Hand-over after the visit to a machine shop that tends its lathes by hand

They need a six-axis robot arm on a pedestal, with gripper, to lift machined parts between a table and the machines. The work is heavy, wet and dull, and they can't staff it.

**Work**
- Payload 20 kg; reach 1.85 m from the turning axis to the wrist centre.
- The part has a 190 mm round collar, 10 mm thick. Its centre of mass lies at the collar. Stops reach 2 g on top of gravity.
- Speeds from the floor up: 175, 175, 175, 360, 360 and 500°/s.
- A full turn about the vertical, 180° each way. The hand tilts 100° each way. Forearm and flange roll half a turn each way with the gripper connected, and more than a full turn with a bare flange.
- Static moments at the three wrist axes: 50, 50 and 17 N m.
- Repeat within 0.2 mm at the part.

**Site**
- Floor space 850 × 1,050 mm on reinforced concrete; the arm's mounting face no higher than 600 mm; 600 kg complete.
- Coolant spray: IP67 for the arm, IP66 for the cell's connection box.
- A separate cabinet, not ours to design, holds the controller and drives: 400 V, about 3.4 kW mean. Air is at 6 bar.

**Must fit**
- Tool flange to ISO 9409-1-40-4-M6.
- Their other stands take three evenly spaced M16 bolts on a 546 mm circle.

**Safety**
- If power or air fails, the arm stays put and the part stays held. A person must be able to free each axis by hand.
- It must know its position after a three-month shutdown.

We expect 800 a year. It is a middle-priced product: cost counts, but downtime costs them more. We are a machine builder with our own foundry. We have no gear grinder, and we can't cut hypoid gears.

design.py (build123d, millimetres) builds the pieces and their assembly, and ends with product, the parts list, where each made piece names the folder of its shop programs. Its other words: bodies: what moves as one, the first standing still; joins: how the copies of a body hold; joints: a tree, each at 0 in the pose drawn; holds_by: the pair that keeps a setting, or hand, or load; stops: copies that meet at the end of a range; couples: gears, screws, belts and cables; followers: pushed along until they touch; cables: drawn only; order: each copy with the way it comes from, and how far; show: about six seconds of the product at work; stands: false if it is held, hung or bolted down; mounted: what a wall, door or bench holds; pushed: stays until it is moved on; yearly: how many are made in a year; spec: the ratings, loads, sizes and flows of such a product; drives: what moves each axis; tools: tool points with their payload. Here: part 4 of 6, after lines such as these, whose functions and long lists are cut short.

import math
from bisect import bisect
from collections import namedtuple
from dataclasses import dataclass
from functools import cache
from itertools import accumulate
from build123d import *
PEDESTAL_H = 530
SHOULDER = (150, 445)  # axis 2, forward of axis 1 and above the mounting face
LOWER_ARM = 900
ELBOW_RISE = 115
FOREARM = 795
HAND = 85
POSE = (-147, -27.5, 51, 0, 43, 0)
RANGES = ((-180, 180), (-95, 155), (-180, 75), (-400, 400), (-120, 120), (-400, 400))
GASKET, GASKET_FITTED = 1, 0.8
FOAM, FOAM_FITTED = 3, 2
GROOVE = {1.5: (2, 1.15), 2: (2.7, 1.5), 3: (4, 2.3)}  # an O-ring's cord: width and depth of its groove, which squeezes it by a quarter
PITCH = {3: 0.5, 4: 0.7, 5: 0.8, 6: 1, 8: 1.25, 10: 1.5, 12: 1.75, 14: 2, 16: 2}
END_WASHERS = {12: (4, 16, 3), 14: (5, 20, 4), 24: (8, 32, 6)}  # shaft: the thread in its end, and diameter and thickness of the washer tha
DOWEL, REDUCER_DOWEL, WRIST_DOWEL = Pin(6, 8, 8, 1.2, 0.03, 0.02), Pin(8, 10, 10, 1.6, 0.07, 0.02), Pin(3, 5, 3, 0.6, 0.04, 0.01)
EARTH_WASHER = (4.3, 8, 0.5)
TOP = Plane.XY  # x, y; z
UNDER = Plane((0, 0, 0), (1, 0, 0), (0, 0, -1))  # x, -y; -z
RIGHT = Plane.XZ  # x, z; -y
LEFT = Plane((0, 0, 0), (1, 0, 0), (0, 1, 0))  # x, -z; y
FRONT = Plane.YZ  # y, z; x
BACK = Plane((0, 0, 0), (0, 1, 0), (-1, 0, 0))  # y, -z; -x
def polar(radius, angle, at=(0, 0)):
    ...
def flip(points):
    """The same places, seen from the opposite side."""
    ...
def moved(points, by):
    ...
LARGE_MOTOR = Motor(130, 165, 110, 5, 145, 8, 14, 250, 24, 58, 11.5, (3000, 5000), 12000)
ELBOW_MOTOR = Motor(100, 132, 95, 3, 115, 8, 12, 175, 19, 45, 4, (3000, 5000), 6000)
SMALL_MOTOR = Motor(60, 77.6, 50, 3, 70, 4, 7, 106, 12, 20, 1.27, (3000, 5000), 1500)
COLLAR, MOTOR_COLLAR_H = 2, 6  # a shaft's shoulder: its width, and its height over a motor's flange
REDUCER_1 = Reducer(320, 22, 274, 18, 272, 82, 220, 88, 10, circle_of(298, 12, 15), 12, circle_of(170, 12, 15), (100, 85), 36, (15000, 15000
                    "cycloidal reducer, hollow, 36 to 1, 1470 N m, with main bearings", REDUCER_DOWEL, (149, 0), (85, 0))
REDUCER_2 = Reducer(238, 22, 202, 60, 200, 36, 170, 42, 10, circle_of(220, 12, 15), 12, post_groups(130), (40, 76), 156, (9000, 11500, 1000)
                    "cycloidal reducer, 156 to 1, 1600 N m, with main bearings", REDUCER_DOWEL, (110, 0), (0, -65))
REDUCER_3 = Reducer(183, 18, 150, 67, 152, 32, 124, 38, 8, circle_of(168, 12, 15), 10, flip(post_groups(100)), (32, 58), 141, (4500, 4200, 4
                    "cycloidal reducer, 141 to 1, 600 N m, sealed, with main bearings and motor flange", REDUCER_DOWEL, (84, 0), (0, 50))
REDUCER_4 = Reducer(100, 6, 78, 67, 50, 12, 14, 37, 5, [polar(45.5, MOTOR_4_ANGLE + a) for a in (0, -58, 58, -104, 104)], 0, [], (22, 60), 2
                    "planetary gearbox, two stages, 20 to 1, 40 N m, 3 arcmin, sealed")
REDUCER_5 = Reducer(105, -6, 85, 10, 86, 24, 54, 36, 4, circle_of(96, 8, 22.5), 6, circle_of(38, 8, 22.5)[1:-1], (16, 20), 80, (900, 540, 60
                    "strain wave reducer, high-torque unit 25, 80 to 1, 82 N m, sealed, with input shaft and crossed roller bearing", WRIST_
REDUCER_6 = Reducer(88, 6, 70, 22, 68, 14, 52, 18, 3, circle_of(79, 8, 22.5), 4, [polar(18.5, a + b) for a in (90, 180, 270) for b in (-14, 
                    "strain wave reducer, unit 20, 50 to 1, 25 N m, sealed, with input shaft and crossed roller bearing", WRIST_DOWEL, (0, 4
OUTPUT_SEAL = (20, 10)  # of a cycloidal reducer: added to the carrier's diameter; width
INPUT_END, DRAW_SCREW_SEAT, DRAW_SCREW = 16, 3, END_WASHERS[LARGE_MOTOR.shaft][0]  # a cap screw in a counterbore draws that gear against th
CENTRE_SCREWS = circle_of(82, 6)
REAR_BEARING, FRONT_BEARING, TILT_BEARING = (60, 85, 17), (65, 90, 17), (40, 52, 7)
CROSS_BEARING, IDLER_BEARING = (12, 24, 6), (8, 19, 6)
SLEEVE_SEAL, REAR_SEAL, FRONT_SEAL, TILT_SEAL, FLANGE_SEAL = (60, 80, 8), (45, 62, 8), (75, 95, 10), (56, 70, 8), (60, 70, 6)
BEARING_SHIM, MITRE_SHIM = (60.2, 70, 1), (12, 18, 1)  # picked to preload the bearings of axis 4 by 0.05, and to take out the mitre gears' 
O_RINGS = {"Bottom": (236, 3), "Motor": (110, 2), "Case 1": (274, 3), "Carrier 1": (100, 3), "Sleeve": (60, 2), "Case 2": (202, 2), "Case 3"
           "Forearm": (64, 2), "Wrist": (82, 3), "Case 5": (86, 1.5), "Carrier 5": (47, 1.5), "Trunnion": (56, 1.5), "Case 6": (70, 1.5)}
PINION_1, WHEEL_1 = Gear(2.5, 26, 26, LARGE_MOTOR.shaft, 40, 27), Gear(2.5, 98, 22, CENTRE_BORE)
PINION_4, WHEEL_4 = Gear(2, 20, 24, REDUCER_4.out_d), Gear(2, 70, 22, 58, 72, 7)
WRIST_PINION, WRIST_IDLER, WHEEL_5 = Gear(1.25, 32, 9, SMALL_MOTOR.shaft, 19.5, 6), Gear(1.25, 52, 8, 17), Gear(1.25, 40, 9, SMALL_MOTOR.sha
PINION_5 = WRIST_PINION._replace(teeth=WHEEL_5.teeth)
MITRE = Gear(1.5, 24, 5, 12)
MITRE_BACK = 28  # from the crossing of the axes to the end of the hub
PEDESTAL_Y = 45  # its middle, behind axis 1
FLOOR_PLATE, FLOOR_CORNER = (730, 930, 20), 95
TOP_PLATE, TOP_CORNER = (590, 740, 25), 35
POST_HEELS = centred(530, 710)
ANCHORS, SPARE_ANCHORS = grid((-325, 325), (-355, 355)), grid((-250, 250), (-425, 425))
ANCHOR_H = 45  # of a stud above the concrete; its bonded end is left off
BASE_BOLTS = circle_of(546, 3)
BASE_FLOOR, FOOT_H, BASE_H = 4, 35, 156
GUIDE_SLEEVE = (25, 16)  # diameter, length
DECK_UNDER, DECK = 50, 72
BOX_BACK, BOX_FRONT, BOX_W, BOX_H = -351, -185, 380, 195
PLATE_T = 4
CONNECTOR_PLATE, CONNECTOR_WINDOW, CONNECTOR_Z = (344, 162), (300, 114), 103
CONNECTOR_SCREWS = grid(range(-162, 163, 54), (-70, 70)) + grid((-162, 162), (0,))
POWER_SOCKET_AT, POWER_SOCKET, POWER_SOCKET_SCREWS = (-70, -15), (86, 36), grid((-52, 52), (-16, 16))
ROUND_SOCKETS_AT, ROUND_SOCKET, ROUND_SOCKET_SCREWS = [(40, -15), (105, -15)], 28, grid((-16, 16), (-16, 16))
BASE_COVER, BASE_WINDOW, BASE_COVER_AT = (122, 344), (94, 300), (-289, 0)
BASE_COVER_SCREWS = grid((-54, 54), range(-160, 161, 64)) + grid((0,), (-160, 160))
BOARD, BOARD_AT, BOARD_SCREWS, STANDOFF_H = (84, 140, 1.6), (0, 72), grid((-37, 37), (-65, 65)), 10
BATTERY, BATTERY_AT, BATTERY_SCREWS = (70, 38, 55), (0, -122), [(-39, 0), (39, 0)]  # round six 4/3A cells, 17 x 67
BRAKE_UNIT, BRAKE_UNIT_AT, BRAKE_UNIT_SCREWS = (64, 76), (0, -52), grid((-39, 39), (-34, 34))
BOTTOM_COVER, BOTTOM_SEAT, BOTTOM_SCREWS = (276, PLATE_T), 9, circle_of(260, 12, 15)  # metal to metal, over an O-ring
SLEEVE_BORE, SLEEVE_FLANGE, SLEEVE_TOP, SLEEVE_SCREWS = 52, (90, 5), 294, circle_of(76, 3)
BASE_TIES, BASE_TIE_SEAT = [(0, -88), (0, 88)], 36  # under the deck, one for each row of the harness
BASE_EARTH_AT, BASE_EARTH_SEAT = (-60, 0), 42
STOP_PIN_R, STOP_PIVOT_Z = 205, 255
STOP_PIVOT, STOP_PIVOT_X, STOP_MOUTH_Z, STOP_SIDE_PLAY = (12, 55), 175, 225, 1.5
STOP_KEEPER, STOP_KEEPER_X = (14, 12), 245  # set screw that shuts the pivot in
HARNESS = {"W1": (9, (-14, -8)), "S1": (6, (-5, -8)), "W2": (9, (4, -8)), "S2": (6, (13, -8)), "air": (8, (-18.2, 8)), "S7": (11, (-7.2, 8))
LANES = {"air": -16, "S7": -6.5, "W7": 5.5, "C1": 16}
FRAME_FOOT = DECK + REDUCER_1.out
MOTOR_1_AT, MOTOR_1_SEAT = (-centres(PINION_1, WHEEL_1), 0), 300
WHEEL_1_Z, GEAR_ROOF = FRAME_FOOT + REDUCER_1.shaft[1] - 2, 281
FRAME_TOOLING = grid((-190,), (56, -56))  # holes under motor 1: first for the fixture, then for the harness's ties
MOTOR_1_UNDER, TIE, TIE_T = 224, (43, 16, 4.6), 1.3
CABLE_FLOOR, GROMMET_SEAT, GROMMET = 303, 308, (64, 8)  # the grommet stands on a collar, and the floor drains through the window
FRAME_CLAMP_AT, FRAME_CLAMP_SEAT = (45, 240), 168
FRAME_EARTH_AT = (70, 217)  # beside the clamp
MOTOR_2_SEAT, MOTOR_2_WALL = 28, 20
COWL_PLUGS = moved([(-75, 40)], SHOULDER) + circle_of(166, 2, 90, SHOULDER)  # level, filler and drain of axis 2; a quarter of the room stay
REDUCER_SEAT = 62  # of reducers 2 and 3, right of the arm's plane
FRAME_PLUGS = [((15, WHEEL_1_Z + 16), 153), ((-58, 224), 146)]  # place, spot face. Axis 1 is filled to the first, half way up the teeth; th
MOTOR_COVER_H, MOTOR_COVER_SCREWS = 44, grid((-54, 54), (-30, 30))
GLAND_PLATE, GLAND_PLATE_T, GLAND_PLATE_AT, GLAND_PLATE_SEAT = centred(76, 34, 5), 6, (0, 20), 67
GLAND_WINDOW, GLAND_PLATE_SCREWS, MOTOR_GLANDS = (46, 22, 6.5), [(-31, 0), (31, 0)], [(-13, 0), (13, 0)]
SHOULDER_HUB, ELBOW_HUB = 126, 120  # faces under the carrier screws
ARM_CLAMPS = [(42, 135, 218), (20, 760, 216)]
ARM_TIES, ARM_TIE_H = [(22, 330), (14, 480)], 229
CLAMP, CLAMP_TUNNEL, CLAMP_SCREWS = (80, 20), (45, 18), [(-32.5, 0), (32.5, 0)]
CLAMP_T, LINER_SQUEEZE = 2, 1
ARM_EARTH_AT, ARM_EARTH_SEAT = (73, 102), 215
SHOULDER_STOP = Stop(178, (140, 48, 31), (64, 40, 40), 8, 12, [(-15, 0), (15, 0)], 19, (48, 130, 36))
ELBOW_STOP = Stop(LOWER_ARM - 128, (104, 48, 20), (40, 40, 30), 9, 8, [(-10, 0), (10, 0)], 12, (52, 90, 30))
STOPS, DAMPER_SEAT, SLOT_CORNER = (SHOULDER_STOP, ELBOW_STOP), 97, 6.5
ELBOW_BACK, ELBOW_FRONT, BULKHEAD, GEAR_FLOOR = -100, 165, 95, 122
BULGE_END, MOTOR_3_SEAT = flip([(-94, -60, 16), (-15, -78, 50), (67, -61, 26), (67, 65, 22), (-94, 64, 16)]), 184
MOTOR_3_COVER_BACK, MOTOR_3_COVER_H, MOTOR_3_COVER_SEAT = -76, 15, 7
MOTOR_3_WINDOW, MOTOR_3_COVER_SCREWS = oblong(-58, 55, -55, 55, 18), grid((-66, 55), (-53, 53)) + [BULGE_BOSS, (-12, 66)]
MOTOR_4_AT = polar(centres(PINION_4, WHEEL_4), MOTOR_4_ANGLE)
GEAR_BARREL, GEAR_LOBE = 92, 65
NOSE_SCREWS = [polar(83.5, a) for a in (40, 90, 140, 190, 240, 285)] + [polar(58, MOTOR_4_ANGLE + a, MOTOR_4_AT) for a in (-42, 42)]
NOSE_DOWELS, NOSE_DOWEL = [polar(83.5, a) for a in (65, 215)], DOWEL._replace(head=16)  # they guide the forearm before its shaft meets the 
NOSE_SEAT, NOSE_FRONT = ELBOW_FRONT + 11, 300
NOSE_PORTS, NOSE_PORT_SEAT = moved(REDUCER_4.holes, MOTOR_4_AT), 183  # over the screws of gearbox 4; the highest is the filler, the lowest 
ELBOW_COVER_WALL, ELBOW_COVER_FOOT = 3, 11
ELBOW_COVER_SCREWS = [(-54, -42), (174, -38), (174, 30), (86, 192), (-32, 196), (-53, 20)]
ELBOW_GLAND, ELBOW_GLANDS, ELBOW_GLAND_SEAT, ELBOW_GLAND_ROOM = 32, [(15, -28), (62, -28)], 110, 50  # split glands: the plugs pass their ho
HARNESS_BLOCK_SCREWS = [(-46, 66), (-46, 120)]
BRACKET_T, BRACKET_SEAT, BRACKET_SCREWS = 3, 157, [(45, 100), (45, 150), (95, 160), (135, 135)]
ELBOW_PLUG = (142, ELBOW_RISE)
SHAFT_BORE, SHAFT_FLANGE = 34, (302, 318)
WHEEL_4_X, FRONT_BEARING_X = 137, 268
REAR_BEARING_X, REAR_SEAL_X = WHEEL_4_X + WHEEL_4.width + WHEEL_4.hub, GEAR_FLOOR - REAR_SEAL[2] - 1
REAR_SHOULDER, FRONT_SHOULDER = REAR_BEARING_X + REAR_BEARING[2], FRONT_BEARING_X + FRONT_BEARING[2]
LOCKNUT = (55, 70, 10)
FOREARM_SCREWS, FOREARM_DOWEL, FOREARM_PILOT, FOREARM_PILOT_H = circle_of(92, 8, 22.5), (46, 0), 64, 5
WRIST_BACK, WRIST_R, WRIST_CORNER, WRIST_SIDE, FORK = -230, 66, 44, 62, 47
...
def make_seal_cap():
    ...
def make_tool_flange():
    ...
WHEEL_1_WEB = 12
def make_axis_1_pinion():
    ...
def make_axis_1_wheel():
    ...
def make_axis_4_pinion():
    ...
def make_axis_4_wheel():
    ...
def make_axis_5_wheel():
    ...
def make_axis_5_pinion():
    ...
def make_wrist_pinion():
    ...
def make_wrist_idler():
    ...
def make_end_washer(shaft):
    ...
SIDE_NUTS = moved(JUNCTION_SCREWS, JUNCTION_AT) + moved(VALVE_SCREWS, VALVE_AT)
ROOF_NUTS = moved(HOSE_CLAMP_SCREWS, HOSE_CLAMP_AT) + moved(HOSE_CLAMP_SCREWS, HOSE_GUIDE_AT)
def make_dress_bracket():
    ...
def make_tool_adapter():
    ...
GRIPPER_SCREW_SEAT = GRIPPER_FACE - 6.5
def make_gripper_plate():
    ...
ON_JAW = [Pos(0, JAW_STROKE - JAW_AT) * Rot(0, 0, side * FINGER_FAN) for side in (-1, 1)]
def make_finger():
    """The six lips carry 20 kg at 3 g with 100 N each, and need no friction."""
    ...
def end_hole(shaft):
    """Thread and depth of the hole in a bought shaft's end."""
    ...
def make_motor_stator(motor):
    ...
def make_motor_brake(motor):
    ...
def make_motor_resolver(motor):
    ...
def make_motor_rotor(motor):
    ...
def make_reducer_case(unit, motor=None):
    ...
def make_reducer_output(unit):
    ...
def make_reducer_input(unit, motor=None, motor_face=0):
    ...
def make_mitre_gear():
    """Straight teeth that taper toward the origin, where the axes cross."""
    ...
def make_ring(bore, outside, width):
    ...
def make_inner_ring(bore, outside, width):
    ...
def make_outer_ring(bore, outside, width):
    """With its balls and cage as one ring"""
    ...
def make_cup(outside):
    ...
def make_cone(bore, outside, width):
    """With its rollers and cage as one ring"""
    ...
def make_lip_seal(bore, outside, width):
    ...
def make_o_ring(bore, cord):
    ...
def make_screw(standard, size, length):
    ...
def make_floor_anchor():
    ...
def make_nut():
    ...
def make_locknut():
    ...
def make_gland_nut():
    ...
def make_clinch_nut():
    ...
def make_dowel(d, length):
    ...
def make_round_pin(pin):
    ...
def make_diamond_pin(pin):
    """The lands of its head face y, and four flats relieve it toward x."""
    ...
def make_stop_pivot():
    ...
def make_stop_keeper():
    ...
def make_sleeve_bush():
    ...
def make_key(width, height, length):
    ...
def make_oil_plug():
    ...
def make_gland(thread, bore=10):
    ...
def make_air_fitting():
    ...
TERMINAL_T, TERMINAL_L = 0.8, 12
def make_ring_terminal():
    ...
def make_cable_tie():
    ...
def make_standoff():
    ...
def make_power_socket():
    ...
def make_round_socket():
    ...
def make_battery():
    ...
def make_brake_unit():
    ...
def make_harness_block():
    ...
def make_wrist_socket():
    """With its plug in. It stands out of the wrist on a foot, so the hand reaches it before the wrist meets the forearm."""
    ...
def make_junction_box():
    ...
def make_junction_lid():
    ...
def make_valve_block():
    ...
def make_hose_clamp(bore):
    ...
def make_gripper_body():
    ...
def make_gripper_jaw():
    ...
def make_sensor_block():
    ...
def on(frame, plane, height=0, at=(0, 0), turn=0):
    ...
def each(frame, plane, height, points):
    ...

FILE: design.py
PEDESTAL = Pos(0, PEDESTAL_Y, 0)
BASE = Pos(0, 0, PEDESTAL_H) * Rot(0, 0, -90)
FRAME = BASE * Rot(0, 0, POSE[0])
ARM = FRAME * Pos(SHOULDER[0], 0, SHOULDER[1]) * Rot(0, POSE[1], 0)
ELBOW = ARM * Pos(0, 0, LOWER_ARM) * Rot(0, POSE[2], 0)
NOSE = ELBOW * Pos(0, 0, ELBOW_RISE)
TUBE = NOSE * Rot(POSE[3], 0, 0)
WRIST = TUBE * Pos(FOREARM, 0, 0)
TILT = WRIST * Rot(0, POSE[4], 0)
TOOL = on(TILT * Rot(POSE[5], 0, 0), FRONT)

PANEL = on(BASE, BACK, GASKET_FITTED - BOX_BACK, (0, -CONNECTOR_Z), 180)
LID = on(BASE, TOP, BOX_H + GASKET_FITTED, BASE_COVER_AT)
BOARD_PLACE = on(LID, UNDER, STANDOFF_H, flip(BOARD_AT))
BOTTOM = on(BASE, UNDER, -BOTTOM_SEAT)
UNDER_GASKET = Pos(0, 0, -(GASKET + GASKET_FITTED) / 2)
UNIT = {1: on(FRAME, UNDER, -FRAME_FOOT), 2: on(FRAME, RIGHT, REDUCER_SEAT, SHOULDER), 3: on(ELBOW, RIGHT, REDUCER_SEAT),
        4: on(NOSE, FRONT, GEAR_FLOOR, MOTOR_4_AT), 5: on(WRIST, LEFT, -WRIST_SIDE), 6: on(TILT, FRONT, TILT_FRONT)}
CARRIER = {1: on(BASE, UNDER, -FRAME_FOOT), 2: on(ARM, RIGHT, REDUCER_SEAT), 3: on(ARM, RIGHT, REDUCER_SEAT, ELBOW_AT), 5: on(TILT, LEFT, -WRIST_SIDE), 6: on(TOOL, TOP, TILT_FRONT)}
MOTOR = {1: on(FRAME, UNDER, -MOTOR_1_SEAT, MOTOR_1_AT, 180), 2: on(FRAME, RIGHT, -MOTOR_2_SEAT, SHOULDER, 90), 3: on(UNIT[3], TOP, -REDUCER_3.back, turn=90),
         4: on(UNIT[4], TOP, -REDUCER_4.back, turn=90), 5: on(WRIST, RIGHT, WRIST_SIDE, (MOTOR_5_X, 0), 90), 6: on(WRIST, LEFT, WRIST_SIDE, (MOTOR_6_X, 0), 180)}
ROTOR = {**MOTOR, 1: MOTOR[1] * Rot(0, 0, 180 / PINION_1.teeth), 5: MOTOR[5] * Rot(0, 0, 180 / PINION_5.teeth)}
MOTOR_COVERS = [on(MOTOR[n], UNDER, LARGE_MOTOR.length + GASKET_FITTED) for n in (1, 2)]
MOTOR_3_COVER_PLACE = on(ELBOW, LEFT, MOTOR_3_SEAT + GASKET_FITTED)
IDLERS = [on(WRIST, RIGHT, 0, (IDLERS_5[0], 0), 180 / WRIST_IDLER.teeth), on(WRIST, RIGHT, 0, (IDLERS_5[1], 0)), on(WRIST, LEFT, 0, (IDLER_6, 0), 180 / WRIST_IDLER.teeth)]
SHAFT, CROSS = on(TUBE, FRONT), on(WRIST, LEFT)
INPUT_6 = on(TILT, FRONT, turn=180 / MITRE.teeth + POSE[4])
WRIST_COVERS = [on(WRIST, side, WRIST_SIDE + GASKET_FITTED) for side in (RIGHT, LEFT)]
CLAMPS = [on(ARM, RIGHT, face, (x, s)) for x, s, face in ARM_CLAMPS] + [on(FRAME, RIGHT, FRAME_CLAMP_SEAT, FRAME_CLAMP_AT, -90)]
TIES = [on(FRAME, TOP, MOTOR_1_UNDER - TIE[1] / 2, (x, y), math.degrees(math.atan2(y, x))) for x, y in FRAME_TOOLING]
DECK_TIES = each(BASE, TOP, BASE_TIE_SEAT - TIE[1] / 2, BASE_TIES)
EARTH_FACES = [on(PANEL, UNDER, 0, flip(EARTH_AT[0])), on(LID, UNDER, 0, flip(COVER_EARTH_AT[0])), on(BASE, UNDER, -BASE_EARTH_SEAT, BASE_EARTH_AT, 180),
               on(FRAME, RIGHT, FRAME_CLAMP_SEAT, FRAME_EARTH_AT), on(ARM, RIGHT, ARM_EARTH_SEAT, ARM_EARTH_AT, -45)]
EARTHS = [on(face, TOP, EARTH_WASHER[2]) for face in EARTH_FACES]
SHOULDER_DAMPER, ELBOW_DAMPER = (on(ARM, LEFT, -DAMPER_SEAT, (0, -stop.along)) for stop in STOPS)
STOP_PIN_PLACE = on(FRAME, TOP, STOP_PIVOT_Z, (STOP_PIN_R, 0))
STOP_PIVOT_PLACE = on(FRAME, FRONT, STOP_PIVOT_X, (0, STOP_PIVOT_Z))
OIL_PLUGS = [*[on(FRAME, LEFT, seat, flip(at)) for at, seat in FRAME_PLUGS], on(ELBOW, RIGHT, GEAR_BARREL - 2, ELBOW_PLUG), *each(WRIST, TOP, WRIST_PLUG_SEAT, WRIST_PLUGS), *each(FRAME, LEFT, MOTOR_2_SEAT, flip(COWL_PLUGS))]
JUNCTION, VALVES = (on(ELBOW, LEFT, BRACKET_SEAT + BRACKET_T, flip(at)) for at in (JUNCTION_AT, VALVE_AT))
GLAND_PLATES = [on(cover, RIGHT, GLAND_PLATE_SEAT + GASKET_FITTED, GLAND_PLATE_AT) for cover in MOTOR_COVERS]
MOTOR_GLAND_PLACES = [at for plate in GLAND_PLATES for at in each(plate, TOP, GLAND_PLATE_T, MOTOR_GLANDS)]
BOX_GLAND_PLACES = each(JUNCTION, FRONT, JUNCTION_BOX[0] / 2, JUNCTION_GLANDS)
HOSE_PLACES = [*each(ELBOW, TOP, ROOF_Z + BRACKET_T, [HOSE_GUIDE_AT, HOSE_CLAMP_AT]), on(TOOL, TOP, GRIPPER_FACE, HOSE_END_AT, 90)]
HAND_PLACE = on(TOOL, TOP, GRIPPER_FACE)
SENSORS = [on(HAND_PLACE, TOP, turn=turn) * Pos(SENSOR_BLOCK_X, 0) for turn in (0, 180)]
JAWS = [on(HAND_PLACE, TOP, GRIPPER_H + 2, turn=turn) * Pos(0, JAW_AT) for turn in JAW_TURNS]
FINGERS = [jaw * finger for jaw in JAWS for finger in ON_JAW]
WRIST_PINIONS = [on(ROTOR[n], TOP, GEAR_PLANE - WRIST_SIDE) for n in (5, 6)] + [on(CROSS, TOP, GEAR_PLANE)]
PINION_1_PLACE, PINION_4_PLACE = on(ROTOR[1], TOP, MOTOR_COLLAR_H + PINION_1.hub), on(UNIT[4], TOP, REDUCER_4.nose + COLLAR)
GEAR_ENDS = {  # shaft: the faces that its end washers press on
    PINION_1.bore: [on(PINION_1_PLACE, TOP, PINION_1.width)], PINION_4.bore: [on(PINION_4_PLACE, TOP, PINION_4.width)],
    CROSS_D: [*[on(place, TOP, WRIST_PINION.width) for place in WRIST_PINIONS], on(WRIST, RIGHT, GEAR_PLANE + WHEEL_5.width), *[on(mitre, UNDER, -MITRE_FRONT) for mitre in (CROSS, INPUT_6)]]}
GROOVED_FACES = {
    "Bottom": [BOTTOM], "Motor": [on(MOTOR[n], UNDER) for n in (1, 2)], **{f"Case {n}": [UNIT[n]] for n in (1, 2, 3, 4, 6)}, "Case 5": [on(UNIT[5], UNDER)],
    "Carrier 1": [on(BASE, TOP, DECK)], "Sleeve": [on(BASE, UNDER, -DECK_UNDER)], "Forearm": [on(TUBE, BACK, -SHAFT_FLANGE[1])], "Wrist": [on(TUBE, FRONT, FOREARM_END)],
    "Carrier 5": [on(TILT, RIGHT, WRIST_SIDE - REDUCER_5.out)], "Trunnion": [on(WRIST, LEFT, WRIST_SIDE)]}


def end_screws(shaft, length):
    size, _, thickness = END_WASHERS[shaft]
    return SUNK, size, length, [on(face, TOP, thickness) for face in GEAR_ENDS[shaft]]


# Cap screws are 12.9, the others 10.9. All but the earth screws go in with threadlocker, which also seals the threads that pass through a wall.
# Those that bear on ABS or PC have a nylon patch instead, and neutral silicone where they pass through a wall.
CAP, DOME, SUNK, HEX = "ISO4762", "ISO7380", "ISO10642", "ISO4017"
SCREWS = {  # standard, thread, length, and where each head bears
    "Base bolt": (HEX, 16, 90, each(BASE, TOP, FOOT_H + 3, BASE_BOLTS)),
    "Carrier 1 screw": (CAP, 12, 40, each(BASE, UNDER, -DECK_UNDER, REDUCER_1.out_holes)),
    "Case 1 screw": (CAP, 10, 40, each(UNIT[1], TOP, REDUCER_1.flange, REDUCER_1.holes)),
    "Wheel 1 screw": (CAP, 8, 25, each(FRAME, TOP, WHEEL_1_Z + WHEEL_1_WEB, CENTRE_SCREWS)),
    "Sleeve screw": (CAP, 5, 14, each(BASE, UNDER, SLEEVE_FLANGE[1] - DECK_UNDER, SLEEVE_SCREWS)),
    "Bottom cover screw": (DOME, 6, 12, each(BOTTOM, TOP, BOTTOM_COVER[1], BOTTOM_SCREWS)),
    "Connector plate screw": (DOME, 6, 12, each(PANEL, TOP, PLATE_T, CONNECTOR_SCREWS)),
    "Socket screw": (CAP, 4, 8, each(PANEL, TOP, PLATE_T + 4, SOCKET_THREADS)),
    "Earth screw": (DOME, 4, 5, [on(place, TOP, TERMINAL_T) for place in EARTHS]),
    "Base cover screw": (DOME, 6, 12, each(LID, TOP, PLATE_T, BASE_COVER_SCREWS)),
    "Board screw": (CAP, 3, 6, each(BOARD_PLACE, TOP, BOARD[2], BOARD_SCREWS)),
    "Battery screw": (CAP, 4, 8, each(LID, UNDER, 4, flip(moved(BATTERY_SCREWS, BATTERY_AT)))),
    "Brake unit screw": (DOME, 4, 8, each(LID, TOP, PLATE_T + 4, moved(BRAKE_UNIT_SCREWS, BRAKE_UNIT_AT))),
    "Pinion 1 screw": end_screws(PINION_1.bore, 20),
    "Input 2 screw": (CAP, DRAW_SCREW, 50, [on(UNIT[2], TOP, DRAW_SCREW_SEAT)]),
    "Pinion 4 screw": end_screws(PINION_4.bore, 12),
    "Wrist gear screw": end_screws(CROSS_D, 10),
    "Motor 1 screw": (CAP, 8, 25, each(MOTOR[1], UNDER, LARGE_MOTOR.flange, motor_holes(LARGE_MOTOR))),
    "Motor 2 screw": (CAP, 8, 25, each(MOTOR[2], UNDER, LARGE_MOTOR.flange, motor_holes(LARGE_MOTOR))),
    "Motor 3 screw": (CAP, 8, 25, each(MOTOR[3], UNDER, ELBOW_MOTOR.flange, motor_holes(ELBOW_MOTOR))),
    "Motor 4 screw": (CAP, 4, 12, each(MOTOR[4], UNDER, SMALL_MOTOR.flange, motor_holes(SMALL_MOTOR))),
    "Motor 5 screw": (CAP, 4, 12, each(MOTOR[5], UNDER, SMALL_MOTOR.flange, motor_holes(SMALL_MOTOR))),
    "Motor 6 screw": (CAP, 4, 12, each(MOTOR[6], UNDER, SMALL_MOTOR.flange, motor_holes(SMALL_MOTOR))),
    "Cover 1 screw": (CAP, 5, 50, each(MOTOR_COVERS[0], TOP, MOTOR_COVER_H - 5, MOTOR_COVER_SCREWS)),
    "Cover 2 screw": (CAP, 5, 50, each(MOTOR_COVERS[1], TOP, MOTOR_COVER_H - 5, MOTOR_COVER_SCREWS)),
    "Cover 3 screw": (CAP, 5, 16, each(MOTOR_3_COVER_PLACE, TOP, MOTOR_3_COVER_SEAT, MOTOR_3_COVER_SCREWS)),
    "Gland plate screw": (CAP, 4, 16, [at for plate in GLAND_PLATES for at in each(plate, TOP, GLAND_PLATE_T, GLAND_PLATE_SCREWS)]),
    "Case 2 screw": (CAP, 10, 40, each(UNIT[2], TOP, REDUCER_2.flange, REDUCER_2.holes)),
    "Carrier 2 screw": (CAP, 12, 40, each(ARM, RIGHT, SHOULDER_HUB, REDUCER_2.out_holes)),
    "Shoulder damper screw": (CAP, SHOULDER_STOP.screw, 45, each(SHOULDER_DAMPER, TOP, SHOULDER_STOP.floor, SHOULDER_STOP.screws)),
    "Damper screw": (CAP, ELBOW_STOP.screw, 35, each(ELBOW_DAMPER, TOP, ELBOW_STOP.floor, ELBOW_STOP.screws)),
    "Clamp screw": (CAP, 6, 12, [at for place in CLAMPS for at in each(place, TOP, CLAMP_T, CLAMP_SCREWS)]),
    "Case 3 screw": (CAP, 8, 30, each(UNIT[3], TOP, REDUCER_3.flange, REDUCER_3.holes)),
    "Carrier 3 screw": (CAP, 10, 35, each(ARM, RIGHT, ELBOW_HUB, moved(REDUCER_3.out_holes, ELBOW_AT))),
    "Case 4 screw": (CAP, 5, 16, each(UNIT[4], TOP, REDUCER_4.flange, REDUCER_4.holes)),
    "Harness block screw": (CAP, 5, 12, each(ELBOW, BACK, 4 - ELBOW_BACK, flip(HARNESS_BLOCK_SCREWS))),
    "Elbow cover screw": (DOME, 5, 12, each(ELBOW, BACK, ELBOW_COVER_WALL + FOAM_FITTED - ELBOW_BACK, flip(ELBOW_COVER_SCREWS))),
    "Nose screw": (CAP, 6, 25, each(NOSE, FRONT, NOSE_SEAT, NOSE_SCREWS)),
    "Forearm screw": (CAP, 8, 20, each(SHAFT, UNDER, -SHAFT_SCREW_SEAT, FOREARM_SCREWS)),
    "Wrist screw": (CAP, 8, 30, each(TUBE, BACK, WRIST_FLANGE - FOREARM_END, WRIST_SCREWS)),
    "Wrist socket screw": (CAP, 4, 12, each(WRIST, BACK, 4 - WRIST_BACK, flip(WRIST_SOCKET_SCREWS))),
    "Case 5 screw": (CAP, 4, 12, each(UNIT[5], UNDER, -REDUCER_5.flange, REDUCER_5.holes)),
    "Tilt screw": (CAP, 6, 20, each(TILT, LEFT, TILT_WALL - TILT_SIDE, REDUCER_5.out_holes)),
    "Trunnion screw": (CAP, 4, 12, each(WRIST, LEFT, TRUNNION_FACE, TRUNNION_SCREWS)),
    "Plate 5 screw": (CAP, 4, 12, each(WRIST, RIGHT, WRIST_SIDE + MOTOR_PLATE_T, PLATE_5_SCREWS)),
    "Plate 6 screw": (CAP, 4, 12, each(WRIST, LEFT, WRIST_SIDE + MOTOR_PLATE_T, PLATE_6_SCREWS)),
    "Idler screw": (DOME, 5, 30, [on(idler, TOP, GEAR_PLANE + WRIST_IDLER.width + IDLER_WASHER[2]) for idler in IDLERS]),
    "Right cover screw": (CAP, 4, 12, each(WRIST_COVERS[0], TOP, WRIST_COVER_SEAT, RIGHT_COVER_SCREWS)),
    "Left cover screw": (CAP, 4, 12, each(WRIST_COVERS[1], TOP, WRIST_COVER_SEAT, LEFT_COVER_SCREWS)),
    "Case 6 screw": (CAP, 3, 25, each(UNIT[6], TOP, REDUCER_6.flange + SEAL_CAP_SEAT, REDUCER_6.holes)),
    "Tool flange screw": (CAP, 4, 16, each(TOOL, TOP, TOOL_FLANGE_SEAT, REDUCER_6.out_holes)),
    "Gripper plate screw": (CAP, 6, 45, each(TOOL, TOP, GRIPPER_SCREW_SEAT, TOOL_SCREWS)),
    "Gripper screw": (CAP, 6, 50, each(HAND_PLACE, TOP, GRIPPER_SEAT, GRIPPER_SCREWS)),
    "Finger screw": (CAP, 5, 20, [at for finger in FINGERS for at in each(finger, TOP, FINGER_FOOT, FINGER_SCREWS)]),
    "Sensor block screw": (CAP, 4, 25, [at for place in SENSORS for at in each(place, TOP, SENSOR_BLOCK[2], SENSOR_BLOCK_SCREWS)]),
    "Bracket screw": (CAP, 8, 16, each(ELBOW, LEFT, BRACKET_SEAT + BRACKET_T, flip(BRACKET_SCREWS))),
    "Junction box screw": (CAP, 5, 10, each(JUNCTION, TOP, 3, JUNCTION_SCREWS)),
    "Junction lid screw": (CAP, 5, 20, each(JUNCTION, TOP, JUNCTION_BOX[2] - 5, JUNCTION_LID_SCREWS)),
    "Valve screw": (CAP, 5, 14, each(VALVES, TOP, 8, VALVE_SCREWS)),
    "Hose clamp screw": (CAP, 5, 14, [at for place in HOSE_PLACES for at in each(place, TOP, 6, HOSE_CLAMP_SCREWS)]),
}


def at_all(places, piece):
    return [place * piece for place in places]


def screws(name):
    return at_all(SCREWS[name][3], make_screw(*SCREWS[name][:3]))


def o_rings(name):
    bore, cord = O_RINGS[name]
    return at_all([on(face, TOP, -GROOVE[cord][1] / 2) for face in GROOVED_FACES[name]], make_o_ring(bore, cord))


def end_washers(shaft):
    return at_all(GEAR_ENDS[shaft], make_end_washer(shaft))


def pinned(face, pin, at, pilot=(0, 0)):
    """Where a dowel stands in this face, with its x pointing away from what centres the piece."""
    return on(face, TOP, -pin.shank, at, math.degrees(math.atan2(at[1] - pilot[1], at[0] - pilot[0])))


def dowels(unit, case, carrier):
    """The diamond pins that stand up into a reducer's case and carrier, from the places of the two."""
    seat, at = (case, unit.pin) if unit.flange > 0 else (on(case, UNDER), flip(unit.pin))
    return at_all([pinned(seat, unit.dowel, at), pinned(on(carrier, UNDER, -unit.out), unit.dowel, flip(unit.out_pin))], make_diamond_pin(unit.dowel))

def output_seal(unit):
    return unit.out_d, unit.out_d + OUTPUT_SEAL[0], OUTPUT_SEAL[1]


def key_place(frame, shaft, key, at):
    return on(frame, FRONT, keyseat(shaft, key, at).floor, (0, at))


if __name__ == "__main__":
    large, small = [MOTOR[1], MOTOR[2]], [MOTOR[4], MOTOR[5], MOTOR[6]]
    assembly = Compound(children=[
        PEDESTAL * make_floor_plate(),  # Floor plate-1
        *at_all([on(PEDESTAL, TOP, FLOOR_PLATE[2], heel[:2], 90 * k) for k, heel in enumerate(POST_HEELS)], make_post()),  # Post
        on(PEDESTAL, TOP, PEDESTAL_H - TOP_PLATE[2]) * make_top_plate(),  # Top plate-1
        *at_all(each(BASE, TOP, -GUIDE_SLEEVE[1] / 2, BASE_BOLTS[1:]), make_guide_sleeve()),  # Guide sleeve
        *at_all(each(PEDESTAL, TOP, FLOOR_PLATE[2], ANCHORS) + each(BASE, TOP, FOOT_H, BASE_BOLTS) + each(BASE, UNDER, TOP_PLATE[2], BASE_BOLTS), make_ring(17, 30, 3)),  # Washer
        *at_all(each(PEDESTAL, TOP, FLOOR_PLATE[2] + 3, ANCHORS) + each(BASE, UNDER, TOP_PLATE[2] + 3, BASE_BOLTS), make_nut()),  # Nut
        *at_all(each(PEDESTAL, TOP, ANCHOR_H, ANCHORS), make_floor_anchor()),  # Floor anchor
        BASE * make_base(),  # Base-1
        on(BASE, TOP, DECK_UNDER) * make_cable_sleeve(),  # Cable sleeve-1
        on(BASE, TOP, DECK_UNDER - SLEEVE_FLANGE[1]) * make_sleeve_bush(),  # Sleeve bush-1
        BOTTOM * make_bottom_cover(),  # Bottom cover-1
        PANEL * make_connector_plate(),  # Connector plate-1
        PANEL * UNDER_GASKET * make_connector_gasket(),  # Connector gasket-1
        on(PANEL, TOP, PLATE_T, POWER_SOCKET_AT) * make_power_socket(),  # Power socket-1
        *at_all(each(PANEL, TOP, PLATE_T, ROUND_SOCKETS_AT), make_round_socket()),  # Signal socket
        on(PANEL, TOP, PLATE_T, AIR_INLET[0]) * make_air_fitting(),  # Air fitting-1
        *at_all(each(PANEL, UNDER, 0, flip(AIR_INLET)) + [on(gland, UNDER, 3) for gland in BOX_GLAND_PLACES], make_gland_nut()),  # Gland nut
        *at_all(EARTHS, make_ring_terminal()),  # Earth terminal
        *at_all(EARTH_FACES, make_ring(*EARTH_WASHER)),  # Earth washer
        LID * make_base_cover(),  # Base cover-1
        LID * UNDER_GASKET * make_base_gasket(),  # Base gasket-1
        *at_all(each(BOARD_PLACE, TOP, -STANDOFF_H, BOARD_SCREWS), make_standoff()),  # Standoff
        BOARD_PLACE * make_measuring_board(),  # Measuring board-1
        on(LID, UNDER, 0, flip(BATTERY_AT)) * make_battery(),  # Battery-1
        on(LID, TOP, PLATE_T, BRAKE_UNIT_AT) * make_brake_unit(),  # Brake release unit-1
        UNIT[1] * make_reducer_case(REDUCER_1),  # Reducer 1 case-1
        CARRIER[1] * make_reducer_output(REDUCER_1),  # Reducer 1 output-1
        UNIT[1] * make_reducer_input(REDUCER_1),  # Reducer 1 input-1
        on(UNIT[1], TOP, REDUCER_1.nose - OUTPUT_SEAL[1]) * make_lip_seal(*output_seal(REDUCER_1)),  # Axis 1 seal-1
        on(FRAME, TOP, WHEEL_1_Z) * make_axis_1_wheel(),  # Axis 1 wheel-1
        PINION_1_PLACE * make_axis_1_pinion(),  # Axis 1 pinion-1
        *end_washers(PINION_1.bore),  # Pinion 1 washer
        FRAME * make_frame(),  # Frame-1
        STOP_PIN_PLACE * make_stop_pin(),  # Stop pin-1
        STOP_PIVOT_PLACE * make_stop_pivot(),  # Stop pivot-1
        on(FRAME, FRONT, STOP_KEEPER_X, (0, STOP_PIVOT_Z)) * make_stop_keeper(),  # Stop keeper-1
        *[pin for n, unit in ((1, REDUCER_1), (2, REDUCER_2), (3, REDUCER_3)) for pin in dowels(unit, UNIT[n], CARRIER[n])],  # Reducer dowel
        *[pin for n, unit in ((5, REDUCER_5), (6, REDUCER_6)) for pin in dowels(unit, UNIT[n], CARRIER[n])],  # Wrist dowel
        on(FRAME, TOP, GEAR_ROOF) * make_lip_seal(*SLEEVE_SEAL),  # Sleeve seal-1
        on(FRAME, UNDER, -GROMMET_SEAT) * make_harness_grommet(),  # Harness grommet-1
        *at_all(TIES + DECK_TIES + each(ARM, LEFT, -ARM_TIE_H, flip(ARM_TIES)), make_cable_tie()),  # Cable tie
        *at_all(OIL_PLUGS + each(WRIST_COVERS[1], TOP, COVER_PLUG_SEAT, COVER_PLUGS), make_oil_plug()),  # Oil plug
        *at_all(large, make_motor_stator(LARGE_MOTOR)),  # Large motor stator
        *at_all(large, make_motor_brake(LARGE_MOTOR)),  # Large motor brake
        *at_all(large, make_motor_resolver(LARGE_MOTOR)),  # Large motor resolver
        *at_all([ROTOR[1], ROTOR[2]], make_motor_rotor(LARGE_MOTOR)),  # Large motor rotor
        *at_all(MOTOR_COVERS, make_motor_cover()),  # Motor cover
        *at_all([cover * UNDER_GASKET for cover in MOTOR_COVERS], make_motor_gasket()),  # Motor gasket
        *at_all(GLAND_PLATES, make_gland_plate()),  # Gland plate
        *at_all([plate * UNDER_GASKET for plate in GLAND_PLATES], make_gland_gasket()),  # Gland gasket
        *at_all(MOTOR_GLAND_PLACES, make_gland(16)),  # Motor gland
        UNIT[2] * make_reducer_case(REDUCER_2),  # Reducer 2 case-1
        CARRIER[2] * make_reducer_output(REDUCER_2),  # Reducer 2 output-1
        on(UNIT[2], TOP, turn=90) * make_reducer_input(REDUCER_2, LARGE_MOTOR, REDUCER_SEAT + MOTOR_2_SEAT),  # Reducer 2 input-1
        on(UNIT[2], TOP, REDUCER_2.nose - OUTPUT_SEAL[1]) * make_lip_seal(*output_seal(REDUCER_2)),  # Axis 2 seal-1
        ARM * make_lower_arm(),  # Lower arm-1
        SHOULDER_DAMPER * make_damper(SHOULDER_STOP),  # Shoulder damper-1
        SHOULDER_DAMPER * make_stop_block(SHOULDER_STOP),  # Shoulder stop block-1
        ELBOW_DAMPER * make_damper(ELBOW_STOP),  # Damper-1
        ELBOW_DAMPER * make_stop_block(ELBOW_STOP),  # Stop block-1
        *at_all(CLAMPS, make_cable_clamp()),  # Cable clamp
        *at_all([on(clamp, RIGHT, -CLAMP[1] / 2, (0, CLAMP_TUNNEL[1] / 2)) for clamp in CLAMPS], make_clamp_liner()),  # Clamp liner
        UNIT[3] * make_reducer_case(REDUCER_3, ELBOW_MOTOR),  # Reducer 3 case-1
        CARRIER[3] * make_reducer_output(REDUCER_3),  # Reducer 3 output-1
        on(UNIT[3], TOP, turn=90) * make_reducer_input(REDUCER_3, ELBOW_MOTOR, REDUCER_3.back),  # Reducer 3 input-1
        on(UNIT[3], TOP, REDUCER_3.nose - OUTPUT_SEAL[1]) * make_lip_seal(*output_seal(REDUCER_3)),  # Axis 3 seal-1
        MOTOR[3] * make_motor_stator(ELBOW_MOTOR),  # Elbow motor stator-1
        MOTOR[3] * make_motor_brake(ELBOW_MOTOR),  # Elbow motor brake-1
        MOTOR[3] * make_motor_resolver(ELBOW_MOTOR),  # Elbow motor resolver-1
        ROTOR[3] * make_motor_rotor(ELBOW_MOTOR),  # Elbow motor rotor-1
        ELBOW * make_elbow_housing(),  # Elbow housing-1
        MOTOR_3_COVER_PLACE * make_motor_3_cover(),  # Motor 3 cover-1
        MOTOR_3_COVER_PLACE * UNDER_GASKET * make_motor_3_gasket(),  # Motor 3 gasket-1
        ELBOW * Pos(-FOAM_FITTED, 0, 0) * make_elbow_cover(),  # Elbow cover-1
        on(ELBOW, FRONT, ELBOW_BACK - FOAM) * make_elbow_gasket(),  # Elbow gasket-1
        on(ELBOW, BACK, -ELBOW_BACK) * make_harness_block(),  # Harness block-1
        *at_all(each(ELBOW, FRONT, ELBOW_GLAND_SEAT, ELBOW_GLANDS), make_gland(ELBOW_GLAND, HARNESS["W7"][0])),  # Elbow gland
        *at_all(small, make_motor_stator(SMALL_MOTOR)),  # Small motor stator
        *at_all(small, make_motor_brake(SMALL_MOTOR)),  # Small motor brake
        *at_all(small, make_motor_resolver(SMALL_MOTOR)),  # Small motor resolver
        *at_all([ROTOR[4], ROTOR[5], ROTOR[6]], make_motor_rotor(SMALL_MOTOR)),  # Small motor rotor
        UNIT[4] * make_reducer_case(REDUCER_4, SMALL_MOTOR),  # Reducer 4 case-1
        UNIT[4] * make_reducer_output(REDUCER_4),  # Reducer 4 output-1
        on(UNIT[4], TOP, turn=90) * make_reducer_input(REDUCER_4, SMALL_MOTOR, REDUCER_4.back),  # Reducer 4 input-1
        PINION_4_PLACE * make_axis_4_pinion(),  # Axis 4 pinion-1
        *end_washers(PINION_4.bore),  # Pinion 4 washer
        on(SHAFT, UNDER, -WHEEL_4_X - WHEEL_4.width) * make_axis_4_wheel(),  # Axis 4 wheel-1
        SHAFT * make_hollow_shaft(),  # Hollow shaft-1
        SHAFT * make_shaft_spacer(),  # Shaft spacer-1
        key_place(SHAFT, WHEEL_4.bore, SHAFT_KEY, SHAFT_KEY_AT) * make_key(*SHAFT_KEY),  # Shaft key-1
        on(SHAFT, TOP, WHEEL_4_X - LOCKNUT[2]) * make_locknut(),  # Locknut-1
        on(SHAFT, TOP, REAR_SHOULDER) * make_ring(*BEARING_SHIM),  # Bearing shim-1
        on(SHAFT, UNDER, -REAR_SHOULDER) * make_cone(*REAR_BEARING),  # Rear bearing inner ring-1
        on(SHAFT, UNDER, -REAR_SHOULDER) * make_cup(REAR_BEARING[1]),  # Rear bearing outer ring-1
        on(SHAFT, TOP, FRONT_BEARING_X) * make_cone(*FRONT_BEARING),  # Front bearing inner ring-1
        on(SHAFT, TOP, FRONT_BEARING_X) * make_cup(FRONT_BEARING[1]),  # Front bearing outer ring-1
        on(SHAFT, UNDER, -REAR_SEAL_X - REAR_SEAL[2]) * make_lip_seal(*REAR_SEAL),  # Rear seal-1
        on(SHAFT, TOP, FRONT_SEAL_X) * make_lip_seal(*FRONT_SEAL),  # Axis 4 seal-1
        NOSE * make_nose(),  # Nose-1
        *at_all(each(NOSE, FRONT, NOSE_PORT_SEAT, NOSE_PORTS), make_oil_plug()),  # Nose plug
        pinned(on(NOSE, BACK, -ELBOW_FRONT), NOSE_DOWEL, flip(NOSE_DOWELS[0])) * make_round_pin(NOSE_DOWEL),  # Nose dowel-1
        pinned(on(NOSE, BACK, -ELBOW_FRONT), NOSE_DOWEL, flip(NOSE_DOWELS[1]), flip(NOSE_DOWELS[0])) * make_diamond_pin(NOSE_DOWEL),  # Nose diamond pin-1
        pinned(on(TUBE, FRONT, FOREARM_END), DOWEL, WRIST_DOWELS[0]) * make_round_pin(DOWEL),  # Dowel-1
        *at_all([pinned(on(TUBE, FRONT, FOREARM_END), DOWEL, WRIST_DOWELS[1], WRIST_DOWELS[0]), pinned(on(TUBE, BACK, -SHAFT_FLANGE[1]), DOWEL, FOREARM_DOWEL)], make_diamond_pin(DOWEL)),  # Diamond pin
        TUBE * make_forearm(),  # Forearm-1
        WRIST * make_wrist_housing(),  # Wrist housing-1
        WRIST * make_wrist_socket(),  # Wrist socket-1
        on(WRIST, RIGHT, WRIST_SIDE) * make_motor_5_plate(),  # Motor 5 plate-1
        on(WRIST, LEFT, WRIST_SIDE) * make_motor_6_plate(),  # Motor 6 plate-1
        *at_all(IDLERS, make_idler_pin()),  # Idler pin
        *at_all([on(idler, TOP, IDLER_BEARING_Y) for idler in IDLERS], make_inner_ring(*IDLER_BEARING)),  # Idler bearing inner ring
        *at_all([on(idler, TOP, IDLER_BEARING_Y) for idler in IDLERS], make_outer_ring(*IDLER_BEARING)),  # Idler bearing outer ring
        *at_all([on(idler, TOP, GEAR_PLANE) for idler in IDLERS], make_wrist_idler()),  # Wrist idler
        *at_all([on(idler, TOP, GEAR_PLANE + WRIST_IDLER.width) for idler in IDLERS], make_ring(*IDLER_WASHER)),  # Idler washer
        WRIST_PINIONS[0] * make_axis_5_pinion(),  # Axis 5 pinion-1
        *at_all(WRIST_PINIONS[1:], make_wrist_pinion()),  # Wrist pinion
        *end_washers(CROSS_D),  # Wrist gear washer
        on(WRIST, RIGHT, GEAR_PLANE) * make_axis_5_wheel(),  # Axis 5 wheel-1
        UNIT[5] * make_reducer_case(REDUCER_5),  # Reducer 5 case-1
        CARRIER[5] * make_reducer_output(REDUCER_5),  # Reducer 5 output-1
        UNIT[5] * make_reducer_input(REDUCER_5),  # Reducer 5 input-1
        WRIST_COVERS[0] * make_right_wrist_cover(),  # Right wrist cover-1
        WRIST_COVERS[0] * UNDER_GASKET * make_right_wrist_gasket(),  # Right wrist gasket-1
        WRIST_COVERS[1] * make_left_wrist_cover(),  # Left wrist cover-1
        WRIST_COVERS[1] * UNDER_GASKET * make_left_wrist_gasket(),  # Left wrist gasket-1
        TILT * make_tilt_body(),  # Tilt body-1
        on(CROSS, TOP, TRUNNION_END) * make_inner_ring(*TILT_BEARING),  # Tilt bearing inner ring-1
        on(CROSS, TOP, TRUNNION_END) * make_outer_ring(*TILT_BEARING),  # Tilt bearing outer ring-1
        CROSS * make_trunnion(),  # Trunnion-1
        on(CROSS, TOP, TILT_SEAL_Y) * make_lip_seal(*TILT_SEAL),  # Axis 5 seal-1
        *at_all([on(CROSS, TOP, y) for y in CROSS_BEARINGS_Y], make_inner_ring(*CROSS_BEARING)),  # Cross bearing inner ring
        *at_all([on(CROSS, TOP, y) for y in CROSS_BEARINGS_Y], make_outer_ring(*CROSS_BEARING)),  # Cross bearing outer ring
        CROSS * make_cross_shaft(),  # Cross shaft-1
        CROSS * make_cross_spacer(),  # Cross spacer-1
        *at_all([key_place(CROSS, CROSS_D, CROSS_KEY, at) for at in CROSS_KEYS_AT], make_key(*CROSS_KEY)),  # Cross key
        *at_all([CROSS, INPUT_6], make_mitre_gear()),  # Mitre gear
        on(CROSS, TOP, MITRE_BACK) * make_ring(*MITRE_SHIM),  # Mitre shim-1
        UNIT[6] * make_reducer_case(REDUCER_6),  # Reducer 6 case-1
        CARRIER[6] * make_reducer_output(REDUCER_6),  # Reducer 6 output-1
        on(INPUT_6, TOP, TILT_FRONT) * make_reducer_input(REDUCER_6),  # Reducer 6 input-1
        on(UNIT[6], TOP, REDUCER_6.flange) * make_seal_cap(),  # Seal cap-1
        on(UNIT[6], TOP, REDUCER_6.flange + SEAL_CAP_H - FLANGE_SEAL[2]) * make_lip_seal(*FLANGE_SEAL),  # Axis 6 seal-1
        TOOL * make_tool_flange(),  # Tool flange-1
        ELBOW * make_dress_bracket(),  # Dress bracket-1
        *at_all(each(ELBOW, RIGHT, -BRACKET_SEAT, SIDE_NUTS) + each(ELBOW, UNDER, -ROOF_Z, flip(ROOF_NUTS)), make_clinch_nut()),  # Clinch nut
        JUNCTION * make_junction_box(),  # Junction box-1
        on(JUNCTION, TOP, JUNCTION_BOX[2] - JUNCTION_LID) * make_junction_lid(),  # Junction lid-1
        *at_all(BOX_GLAND_PLACES, make_gland(16)),  # Box gland
        VALVES * make_valve_block(),  # Valve block-1
        HOSE_PLACES[0] * make_hose_clamp(HOSE_D + 3),  # Hose guide-1
        *at_all(HOSE_PLACES[1:], make_hose_clamp(HOSE_D)),  # Hose clamp
        TOOL * make_tool_adapter(),  # Tool adapter-1
        on(TOOL, TOP, HAND - 8, TOOL_DOWEL[0]) * make_dowel(DOWEL.d, TOOL_DOWEL_L),  # Tool dowel-1
        TOOL * make_gripper_plate(),  # Gripper plate-1
        HAND_PLACE * make_gripper_body(),  # Gripper body-1
        *at_all(JAWS, make_gripper_jaw()),  # Gripper jaw
        *at_all(FINGERS, make_finger()),  # Finger
        *at_all(SENSORS, make_sensor_block()),  # Sensor block
        *o_rings("Bottom"),  # Bottom O-ring
        *o_rings("Motor"),  # Motor O-ring
        *o_rings("Case 1"),  # Case 1 O-ring
        *o_rings("Carrier 1"),  # Carrier 1 O-ring
        *o_rings("Sleeve"),  # Sleeve O-ring
        *o_rings("Case 2"),  # Case 2 O-ring
        *o_rings("Case 3"),  # Case 3 O-ring
        *o_rings("Case 4"),  # Case 4 O-ring
        *o_rings("Forearm"),  # Forearm O-ring
        *o_rings("Wrist"),  # Wrist O-ring
        *o_rings("Case 5"),  # Case 5 O-ring
        *o_rings("Carrier 5"),  # Carrier 5 O-ring
        *o_rings("Trunnion"),  # Trunnion O-ring
        *o_rings("Case 6"),  # Case 6 O-ring
        *screws("Base bolt"),  # Base bolt
        *screws("Carrier 1 screw"),  # Carrier 1 screw
        *screws("Case 1 screw"),  # Case 1 screw
        *screws("Wheel 1 screw"),  # Wheel 1 screw
        *screws("Sleeve screw"),  # Sleeve screw
        *screws("Bottom cover screw"),  # Bottom cover screw
        *screws("Connector plate screw"),  # Connector plate screw
        *screws("Socket screw"),  # Socket screw
        *screws("Earth screw"),  # Earth screw
        *screws("Base cover screw"),  # Base cover screw
        *screws("Board screw"),  # Board screw
        *screws("Battery screw"),  # Battery screw
        *screws("Brake unit screw"),  # Brake unit screw
        *screws("Pinion 1 screw"),  # Pinion 1 screw
        *screws("Input 2 screw"),  # Input 2 screw
        *screws("Pinion 4 screw"),  # Pinion 4 screw
        *screws("Wrist gear screw"),  # Wrist gear screw
        *screws("Motor 1 screw"),  # Motor 1 screw
        *screws("Motor 2 screw"),  # Motor 2 screw
        *screws("Motor 3 screw"),  # Motor 3 screw
        *screws("Motor 4 screw"),  # Motor 4 screw
        *screws("Motor 5 screw"),  # Motor 5 screw
        *screws("Motor 6 screw"),  # Motor 6 screw
        *screws("Cover 1 screw"),  # Cover 1 screw
        *screws("Cover 2 screw"),  # Cover 2 screw
        *screws("Cover 3 screw"),  # Cover 3 screw
        *screws("Gland plate screw"),  # Gland plate screw
        *screws("Case 2 screw"),  # Case 2 screw
        *screws("Carrier 2 screw"),  # Carrier 2 screw
        *screws("Damper screw"),  # Damper screw
        *screws("Shoulder damper screw"),  # Shoulder damper screw
        *screws("Clamp screw"),  # Clamp screw
        *screws("Case 3 screw"),  # Case 3 screw
        *screws("Carrier 3 screw"),  # Carrier 3 screw
        *screws("Case 4 screw"),  # Case 4 screw
        *screws("Harness block screw"),  # Harness block screw
        *screws("Elbow cover screw"),  # Elbow cover screw
        *screws("Nose screw"),  # Nose screw
        *screws("Forearm screw"),  # Forearm screw
        *screws("Wrist screw"),  # Wrist screw
        *screws("Wrist socket screw"),  # Wrist socket screw
        *screws("Case 5 screw"),  # Case 5 screw
        *screws("Tilt screw"),  # Tilt screw
        *screws("Trunnion screw"),  # Trunnion screw
        *screws("Plate 5 screw"),  # Plate 5 screw
        *screws("Plate 6 screw"),  # Plate 6 screw
        *screws("Idler screw"),  # Idler screw
        *screws("Right cover screw"),  # Right cover screw
        *screws("Left cover screw"),  # Left cover screw
        *screws("Case 6 screw"),  # Case 6 screw
        *screws("Tool flange screw"),  # Tool flange screw
        *screws("Gripper plate screw"),  # Gripper plate screw
        *screws("Gripper screw"),  # Gripper screw
        *screws("Finger screw"),  # Finger screw
        *screws("Sensor block screw"),  # Sensor block screw
        *screws("Bracket screw"),  # Bracket screw
        *screws("Junction box screw"),  # Junction box screw
        *screws("Junction lid screw"),  # Junction lid screw
        *screws("Valve screw"),  # Valve screw
        *screws("Hose clamp screw"),  # Hose clamp screw
    ])


# ================================================================ the product
def point(frame, at=(0, 0, 0)):
    return [round(v, 3) for v in (frame * Pos(*at)).position]


def way(frame, direction=(0, 0, 1)):
    return [round(v, 7) for v in ((frame * Pos(*direction)).position - frame.position).normalized()]


def moves(frame, *legs):
    return [list(Vector(way(frame, leg)) * Vector(leg).length) for leg in legs]


def some(name, *numbers):
    """Copies by their numbers; without numbers, all screws of that name."""
    return [f"{name}-{n}" for n in numbers or range(1, len(SCREWS[name][3]) + 1)]


def ones(*names):
    return [copy for name in names for copy in (some(name) if name in SCREWS else some(name, 1))]


def made(name, material, finish):
    return {name: {"folder": name.lower().replace(" ", "_"), "material": material, "finish": finish}}


def bought(name, sold_as, material, finish, grams, threads=None):
    return {name: {"bought": sold_as, "material": material, "finish": finish, "grams": grams, **({"threads": threads} if threads else {})}}


def diamond_piece(name, pin, grams):
    return bought(name, f"diamond locating pin, hardened and ground, shank {pin.d} p6 x {pin.shank}, head {pin.d - pin.play:g} x {pin.head}", "steel", "bright steel", grams)

def thread(points, size, start, end, male=False, pitch=None, plane=TOP):
    return [{"male": male, "d": size, "pitch": pitch or PITCH[size], "from": point(plane.location, (*at, start)), "to": point(plane.location, (*at, end))} for at in points]


def end_thread(shaft, end, sign=1):
    size, depth = end_hole(shaft)
    return thread([(0, 0)], size, end, end - sign * depth)


def motor_pieces(size, motor, finish, threads=None):
    in_shaft = motor.shaft in END_WASHERS and end_thread(motor.shaft, motor.reach)
    rated, top = motor.rpm
    name = f"AC servo motor {motor.side}, 400 V {motor.torque * rated / 9550:.1f} kW, {motor.torque} N m at {rated} rpm, {top} rpm top, with 24 V brake and resolver"
    return {**bought(f"{size} motor stator", name, "steel", finish, 0.55 * motor.grams), **bought(f"{size} motor rotor", name, "steel", "bright steel", 0.22 * motor.grams, in_shaft),
            **bought(f"{size} motor brake", name, "steel", finish, 0.16 * motor.grams), **bought(f"{size} motor resolver", name, "aluminium", finish, 0.07 * motor.grams, threads)}


def reducer_pieces(n, unit, motor=None, input_threads=None):
    case_threads = motor and thread(motor_holes(motor), motor.screw, -unit.back, 2.5 * motor.screw - unit.back)
    return {**bought(f"Reducer {n} case", unit.name, "alloy steel", "grey steel", unit.grams[0], case_threads),
            **bought(f"Reducer {n} output", unit.name, "alloy steel", "bright steel", unit.grams[1], thread(unit.out_holes, unit.out_screw, unit.out, unit.out - 2 * unit.out_screw) or end_thread(unit.out_d, unit.out)),
            **bought(f"Reducer {n} input", unit.name, "alloy steel", "bright steel", unit.grams[2], input_threads)}


def bearing_pieces(name, number, size, grams, kind="deep groove ball", inner=0.35):
    sold_as = "{} bearing {}, {} x {} x {}, open".format(kind, number, *size)
    return {**bought(f"{name} bearing inner ring", sold_as, "bearing steel", "bright steel", inner * grams), **bought(f"{name} bearing outer ring", sold_as, "bearing steel", "bright steel", (1 - inner) * grams)}


def seal_piece(name, size):
    return bought(name, "rotary shaft seal {} x {} x {}, type A, FKM".format(*size), "rubber FKM", "black rubber", round(size[1] * size[2] / 25))


def motor_case(size, n):
    return [f"{size} motor {part}-{n}" for part in ("stator", "brake", "resolver")]


def whole_motor(size, n):
    return motor_case(size, n) + [f"{size} motor rotor-{n}"]


def whole_reducer(n):
    return [f"Reducer {n} {part}-1" for part in ("case", "output", "input")]


def bearing(name, *numbers):
    return [f"{name} bearing {ring} ring-{n}" for n in numbers or [1] for ring in ("inner", "outer")]


def gear_end(n, name="Wrist gear"):
    return [f"{name} washer-{n}", f"{name} screw-{n}"]


def first(copies):
    return {"put": copies}


def put(copies, place, travel=60, sign=1):
    """The copies come in along the place's z: from above it, or with sign -1 from below."""
    return {"put": copies, "from": way(place, (0, 0, sign)), "travel": travel}


def drive_in(name, *numbers, travel=0):
    _, _, length, places = SCREWS[name]
    return put(some(name, *numbers), places[numbers[0] - 1 if numbers else 0], travel or length + 10)


def built(name, steps, place, travel, sign=1):
    return [{"group": name, "steps": steps}, put(["@" + name], place, travel, sign)]


def hinge(name, fixed, moving, place, axis=None):
    limits = {"range": [end - POSE[axis - 1] for end in RANGES[axis - 1]]} if axis else {}
    return {"name": name, "type": "hinge", "on": fixed, "moves": moving, "at": point(place), "axis": way(place), **limits}


def spin(name, fixed, place):
    return hinge(name, fixed, name, place)


def geared(follows, drive, ratio, follower, driver):
    return {"follows": follows, "drive": drive, "ratio": ratio, "between": [follower, driver]}


def reduced(follows, drive, n, ratio):
    return {**geared(follows, drive, ratio, f"Reducer {n} input-1", f"Reducer {n} output-1"), "unit": True}


def drive(axis, size, n, motor, ratio, gearing, speed):
    """gearing: the rated and the peak torque that the reducer bears; the motor's, through 85% efficiency, count where they are less."""
    rated, peak = (round(min(times * motor.torque * ratio * 0.85, most)) for times, most in zip((1, 3), gearing))
    return {"joint": f"axis {axis}", "by": [f"{size} motor stator-{n}", f"{size} motor rotor-{n}"], "rated": rated, "peak": peak, "speed": min(speed, round(6 * motor.rpm[1] / ratio)), "brake": True}


def via(body, frame, *stops, lane=0):
    """Places along a cable, each (x, y, z) in a frame on that body. Three more numbers give the way across a bundle, in which this cable takes its lane."""
    return [(body, (frame * Pos(Vector(stop[:3]) + Vector(stop[3:] or (1, 0, 0)).normalized() * lane)).position) for stop in stops]


def cable(d, finish, *stretches):
    stops = [stop for stretch in stretches for stop in stretch]
    legs = [b - a for (_, a), (_, b) in zip(stops, stops[1:])]
    headings = [legs[0], *[a / a.dot(a) + b / b.dot(b) for a, b in zip(legs, legs[1:])], legs[-1]]
    return {"d": d, "finish": finish, "through": [[body, [round(v, 2) for v in at], [round(v, 4) for v in heading.normalized()]] for (body, at), heading in zip(stops, headings)]}


# ---------------------------------------------------------------- cable ways
PAINTED, DARK, GREY, BLUE, EARTH = "#e0560f rubber", "black rubber", "#b4b4a8 rubber", "#2a58b8 plastic", "#9ab520 plastic"
VALVE_PORTS_Y = [BRACKET_SEAT + BRACKET_T + height for height in VALVE_PORTS_H]
SOCKET_BACK, SOCKET_Z = BOX_BACK + 14, CONNECTOR_Z + POWER_SOCKET_AT[1]
BOARD_PLUGS = {"link": (-27, 40), "battery": (0, 58), "axis 1": (27, 40), "axis 2": (27, 10), "axes 3 to 6": (27, -35)}


def from_socket(y, *stops):
    return via("base", BASE, (SOCKET_BACK, y, SOCKET_Z), (SOCKET_BACK + 20, y, SOCKET_Z), *stops)


def from_board(plug, drop=60):
    return via("base", BOARD_PLACE, (*BOARD_PLUGS[plug], BOARD[2]), (*BOARD_PLUGS[plug], drop))


def onto_earth(n, body="base"):
    return via(body, EARTHS[n], (TERMINAL_L + 14, 0, 2.2), (TERMINAL_L, 0, 2.2))


def up_the_sleeve(name):
    """In a slack bow round the base's hollow, through the tie under the deck, and up through axis 1 and the grommet.

    The lines are laid straight with axis 1 at zero, so they wind half a turn each way; the 9 mm that this takes slide out of the bow.
    """
    d, spot = HARNESS[name]
    lane, side, radius = LANES.get(name, spot[0]), math.copysign(1, spot[1]), 3.6 * d
    bow = [(x, side * y, z, u, side * v, 0) for x, y, z, u, v in ((-185, 138, 44, -1, 6), (-115, 154, 42, -1, 4), (-52, 168, 40, 0, 1), (-15, 152, 39, 5, 4), (0, 115, 34, 1, 0))]
    bend = [(spot[0], spot[1] + side * y, z) for y, z in (polar(radius, angle, (radius, radius + 20)) for angle in (270, 240, 210, 180))]
    wound = [(*(Rot(0, 0, POSE[0] * k / 6) * Pos(*spot, 82 + 35 * k)).position,) for k in range(6)]
    return (via("base", BASE, *bow, lane=lane) + via("base", DECK_TIES[side > 0], (0, 0, 0), lane=lane) + via("base", BASE, *bend, *wound)
            + via("frame", FRAME, (*spot, SLEEVE_TOP), (*spot, GROMMET_SEAT - GROMMET[1]), (*spot, GROMMET_SEAT + 3)))


def into_gland(body, place, depth):
    return via(body, place, (0, 0, 26), (0, 0, 0), (0, 0, -depth))


def through_clamp(body, place, lane):
    return via(body, place, *[(0, y, CLAMP_TUNNEL[1] / 2) for y in (-14, 14)], lane=lane)


def round_the_shoulder(lane):
    return via("frame", FRAME, (160, -180, 262, 1, 0, -2), lane=lane) + via("lower arm", ARM, (110, -200, -118, 1, 0, -1), (140, -218, -38), (104, -226, 36, 5, 0, 4), lane=lane)
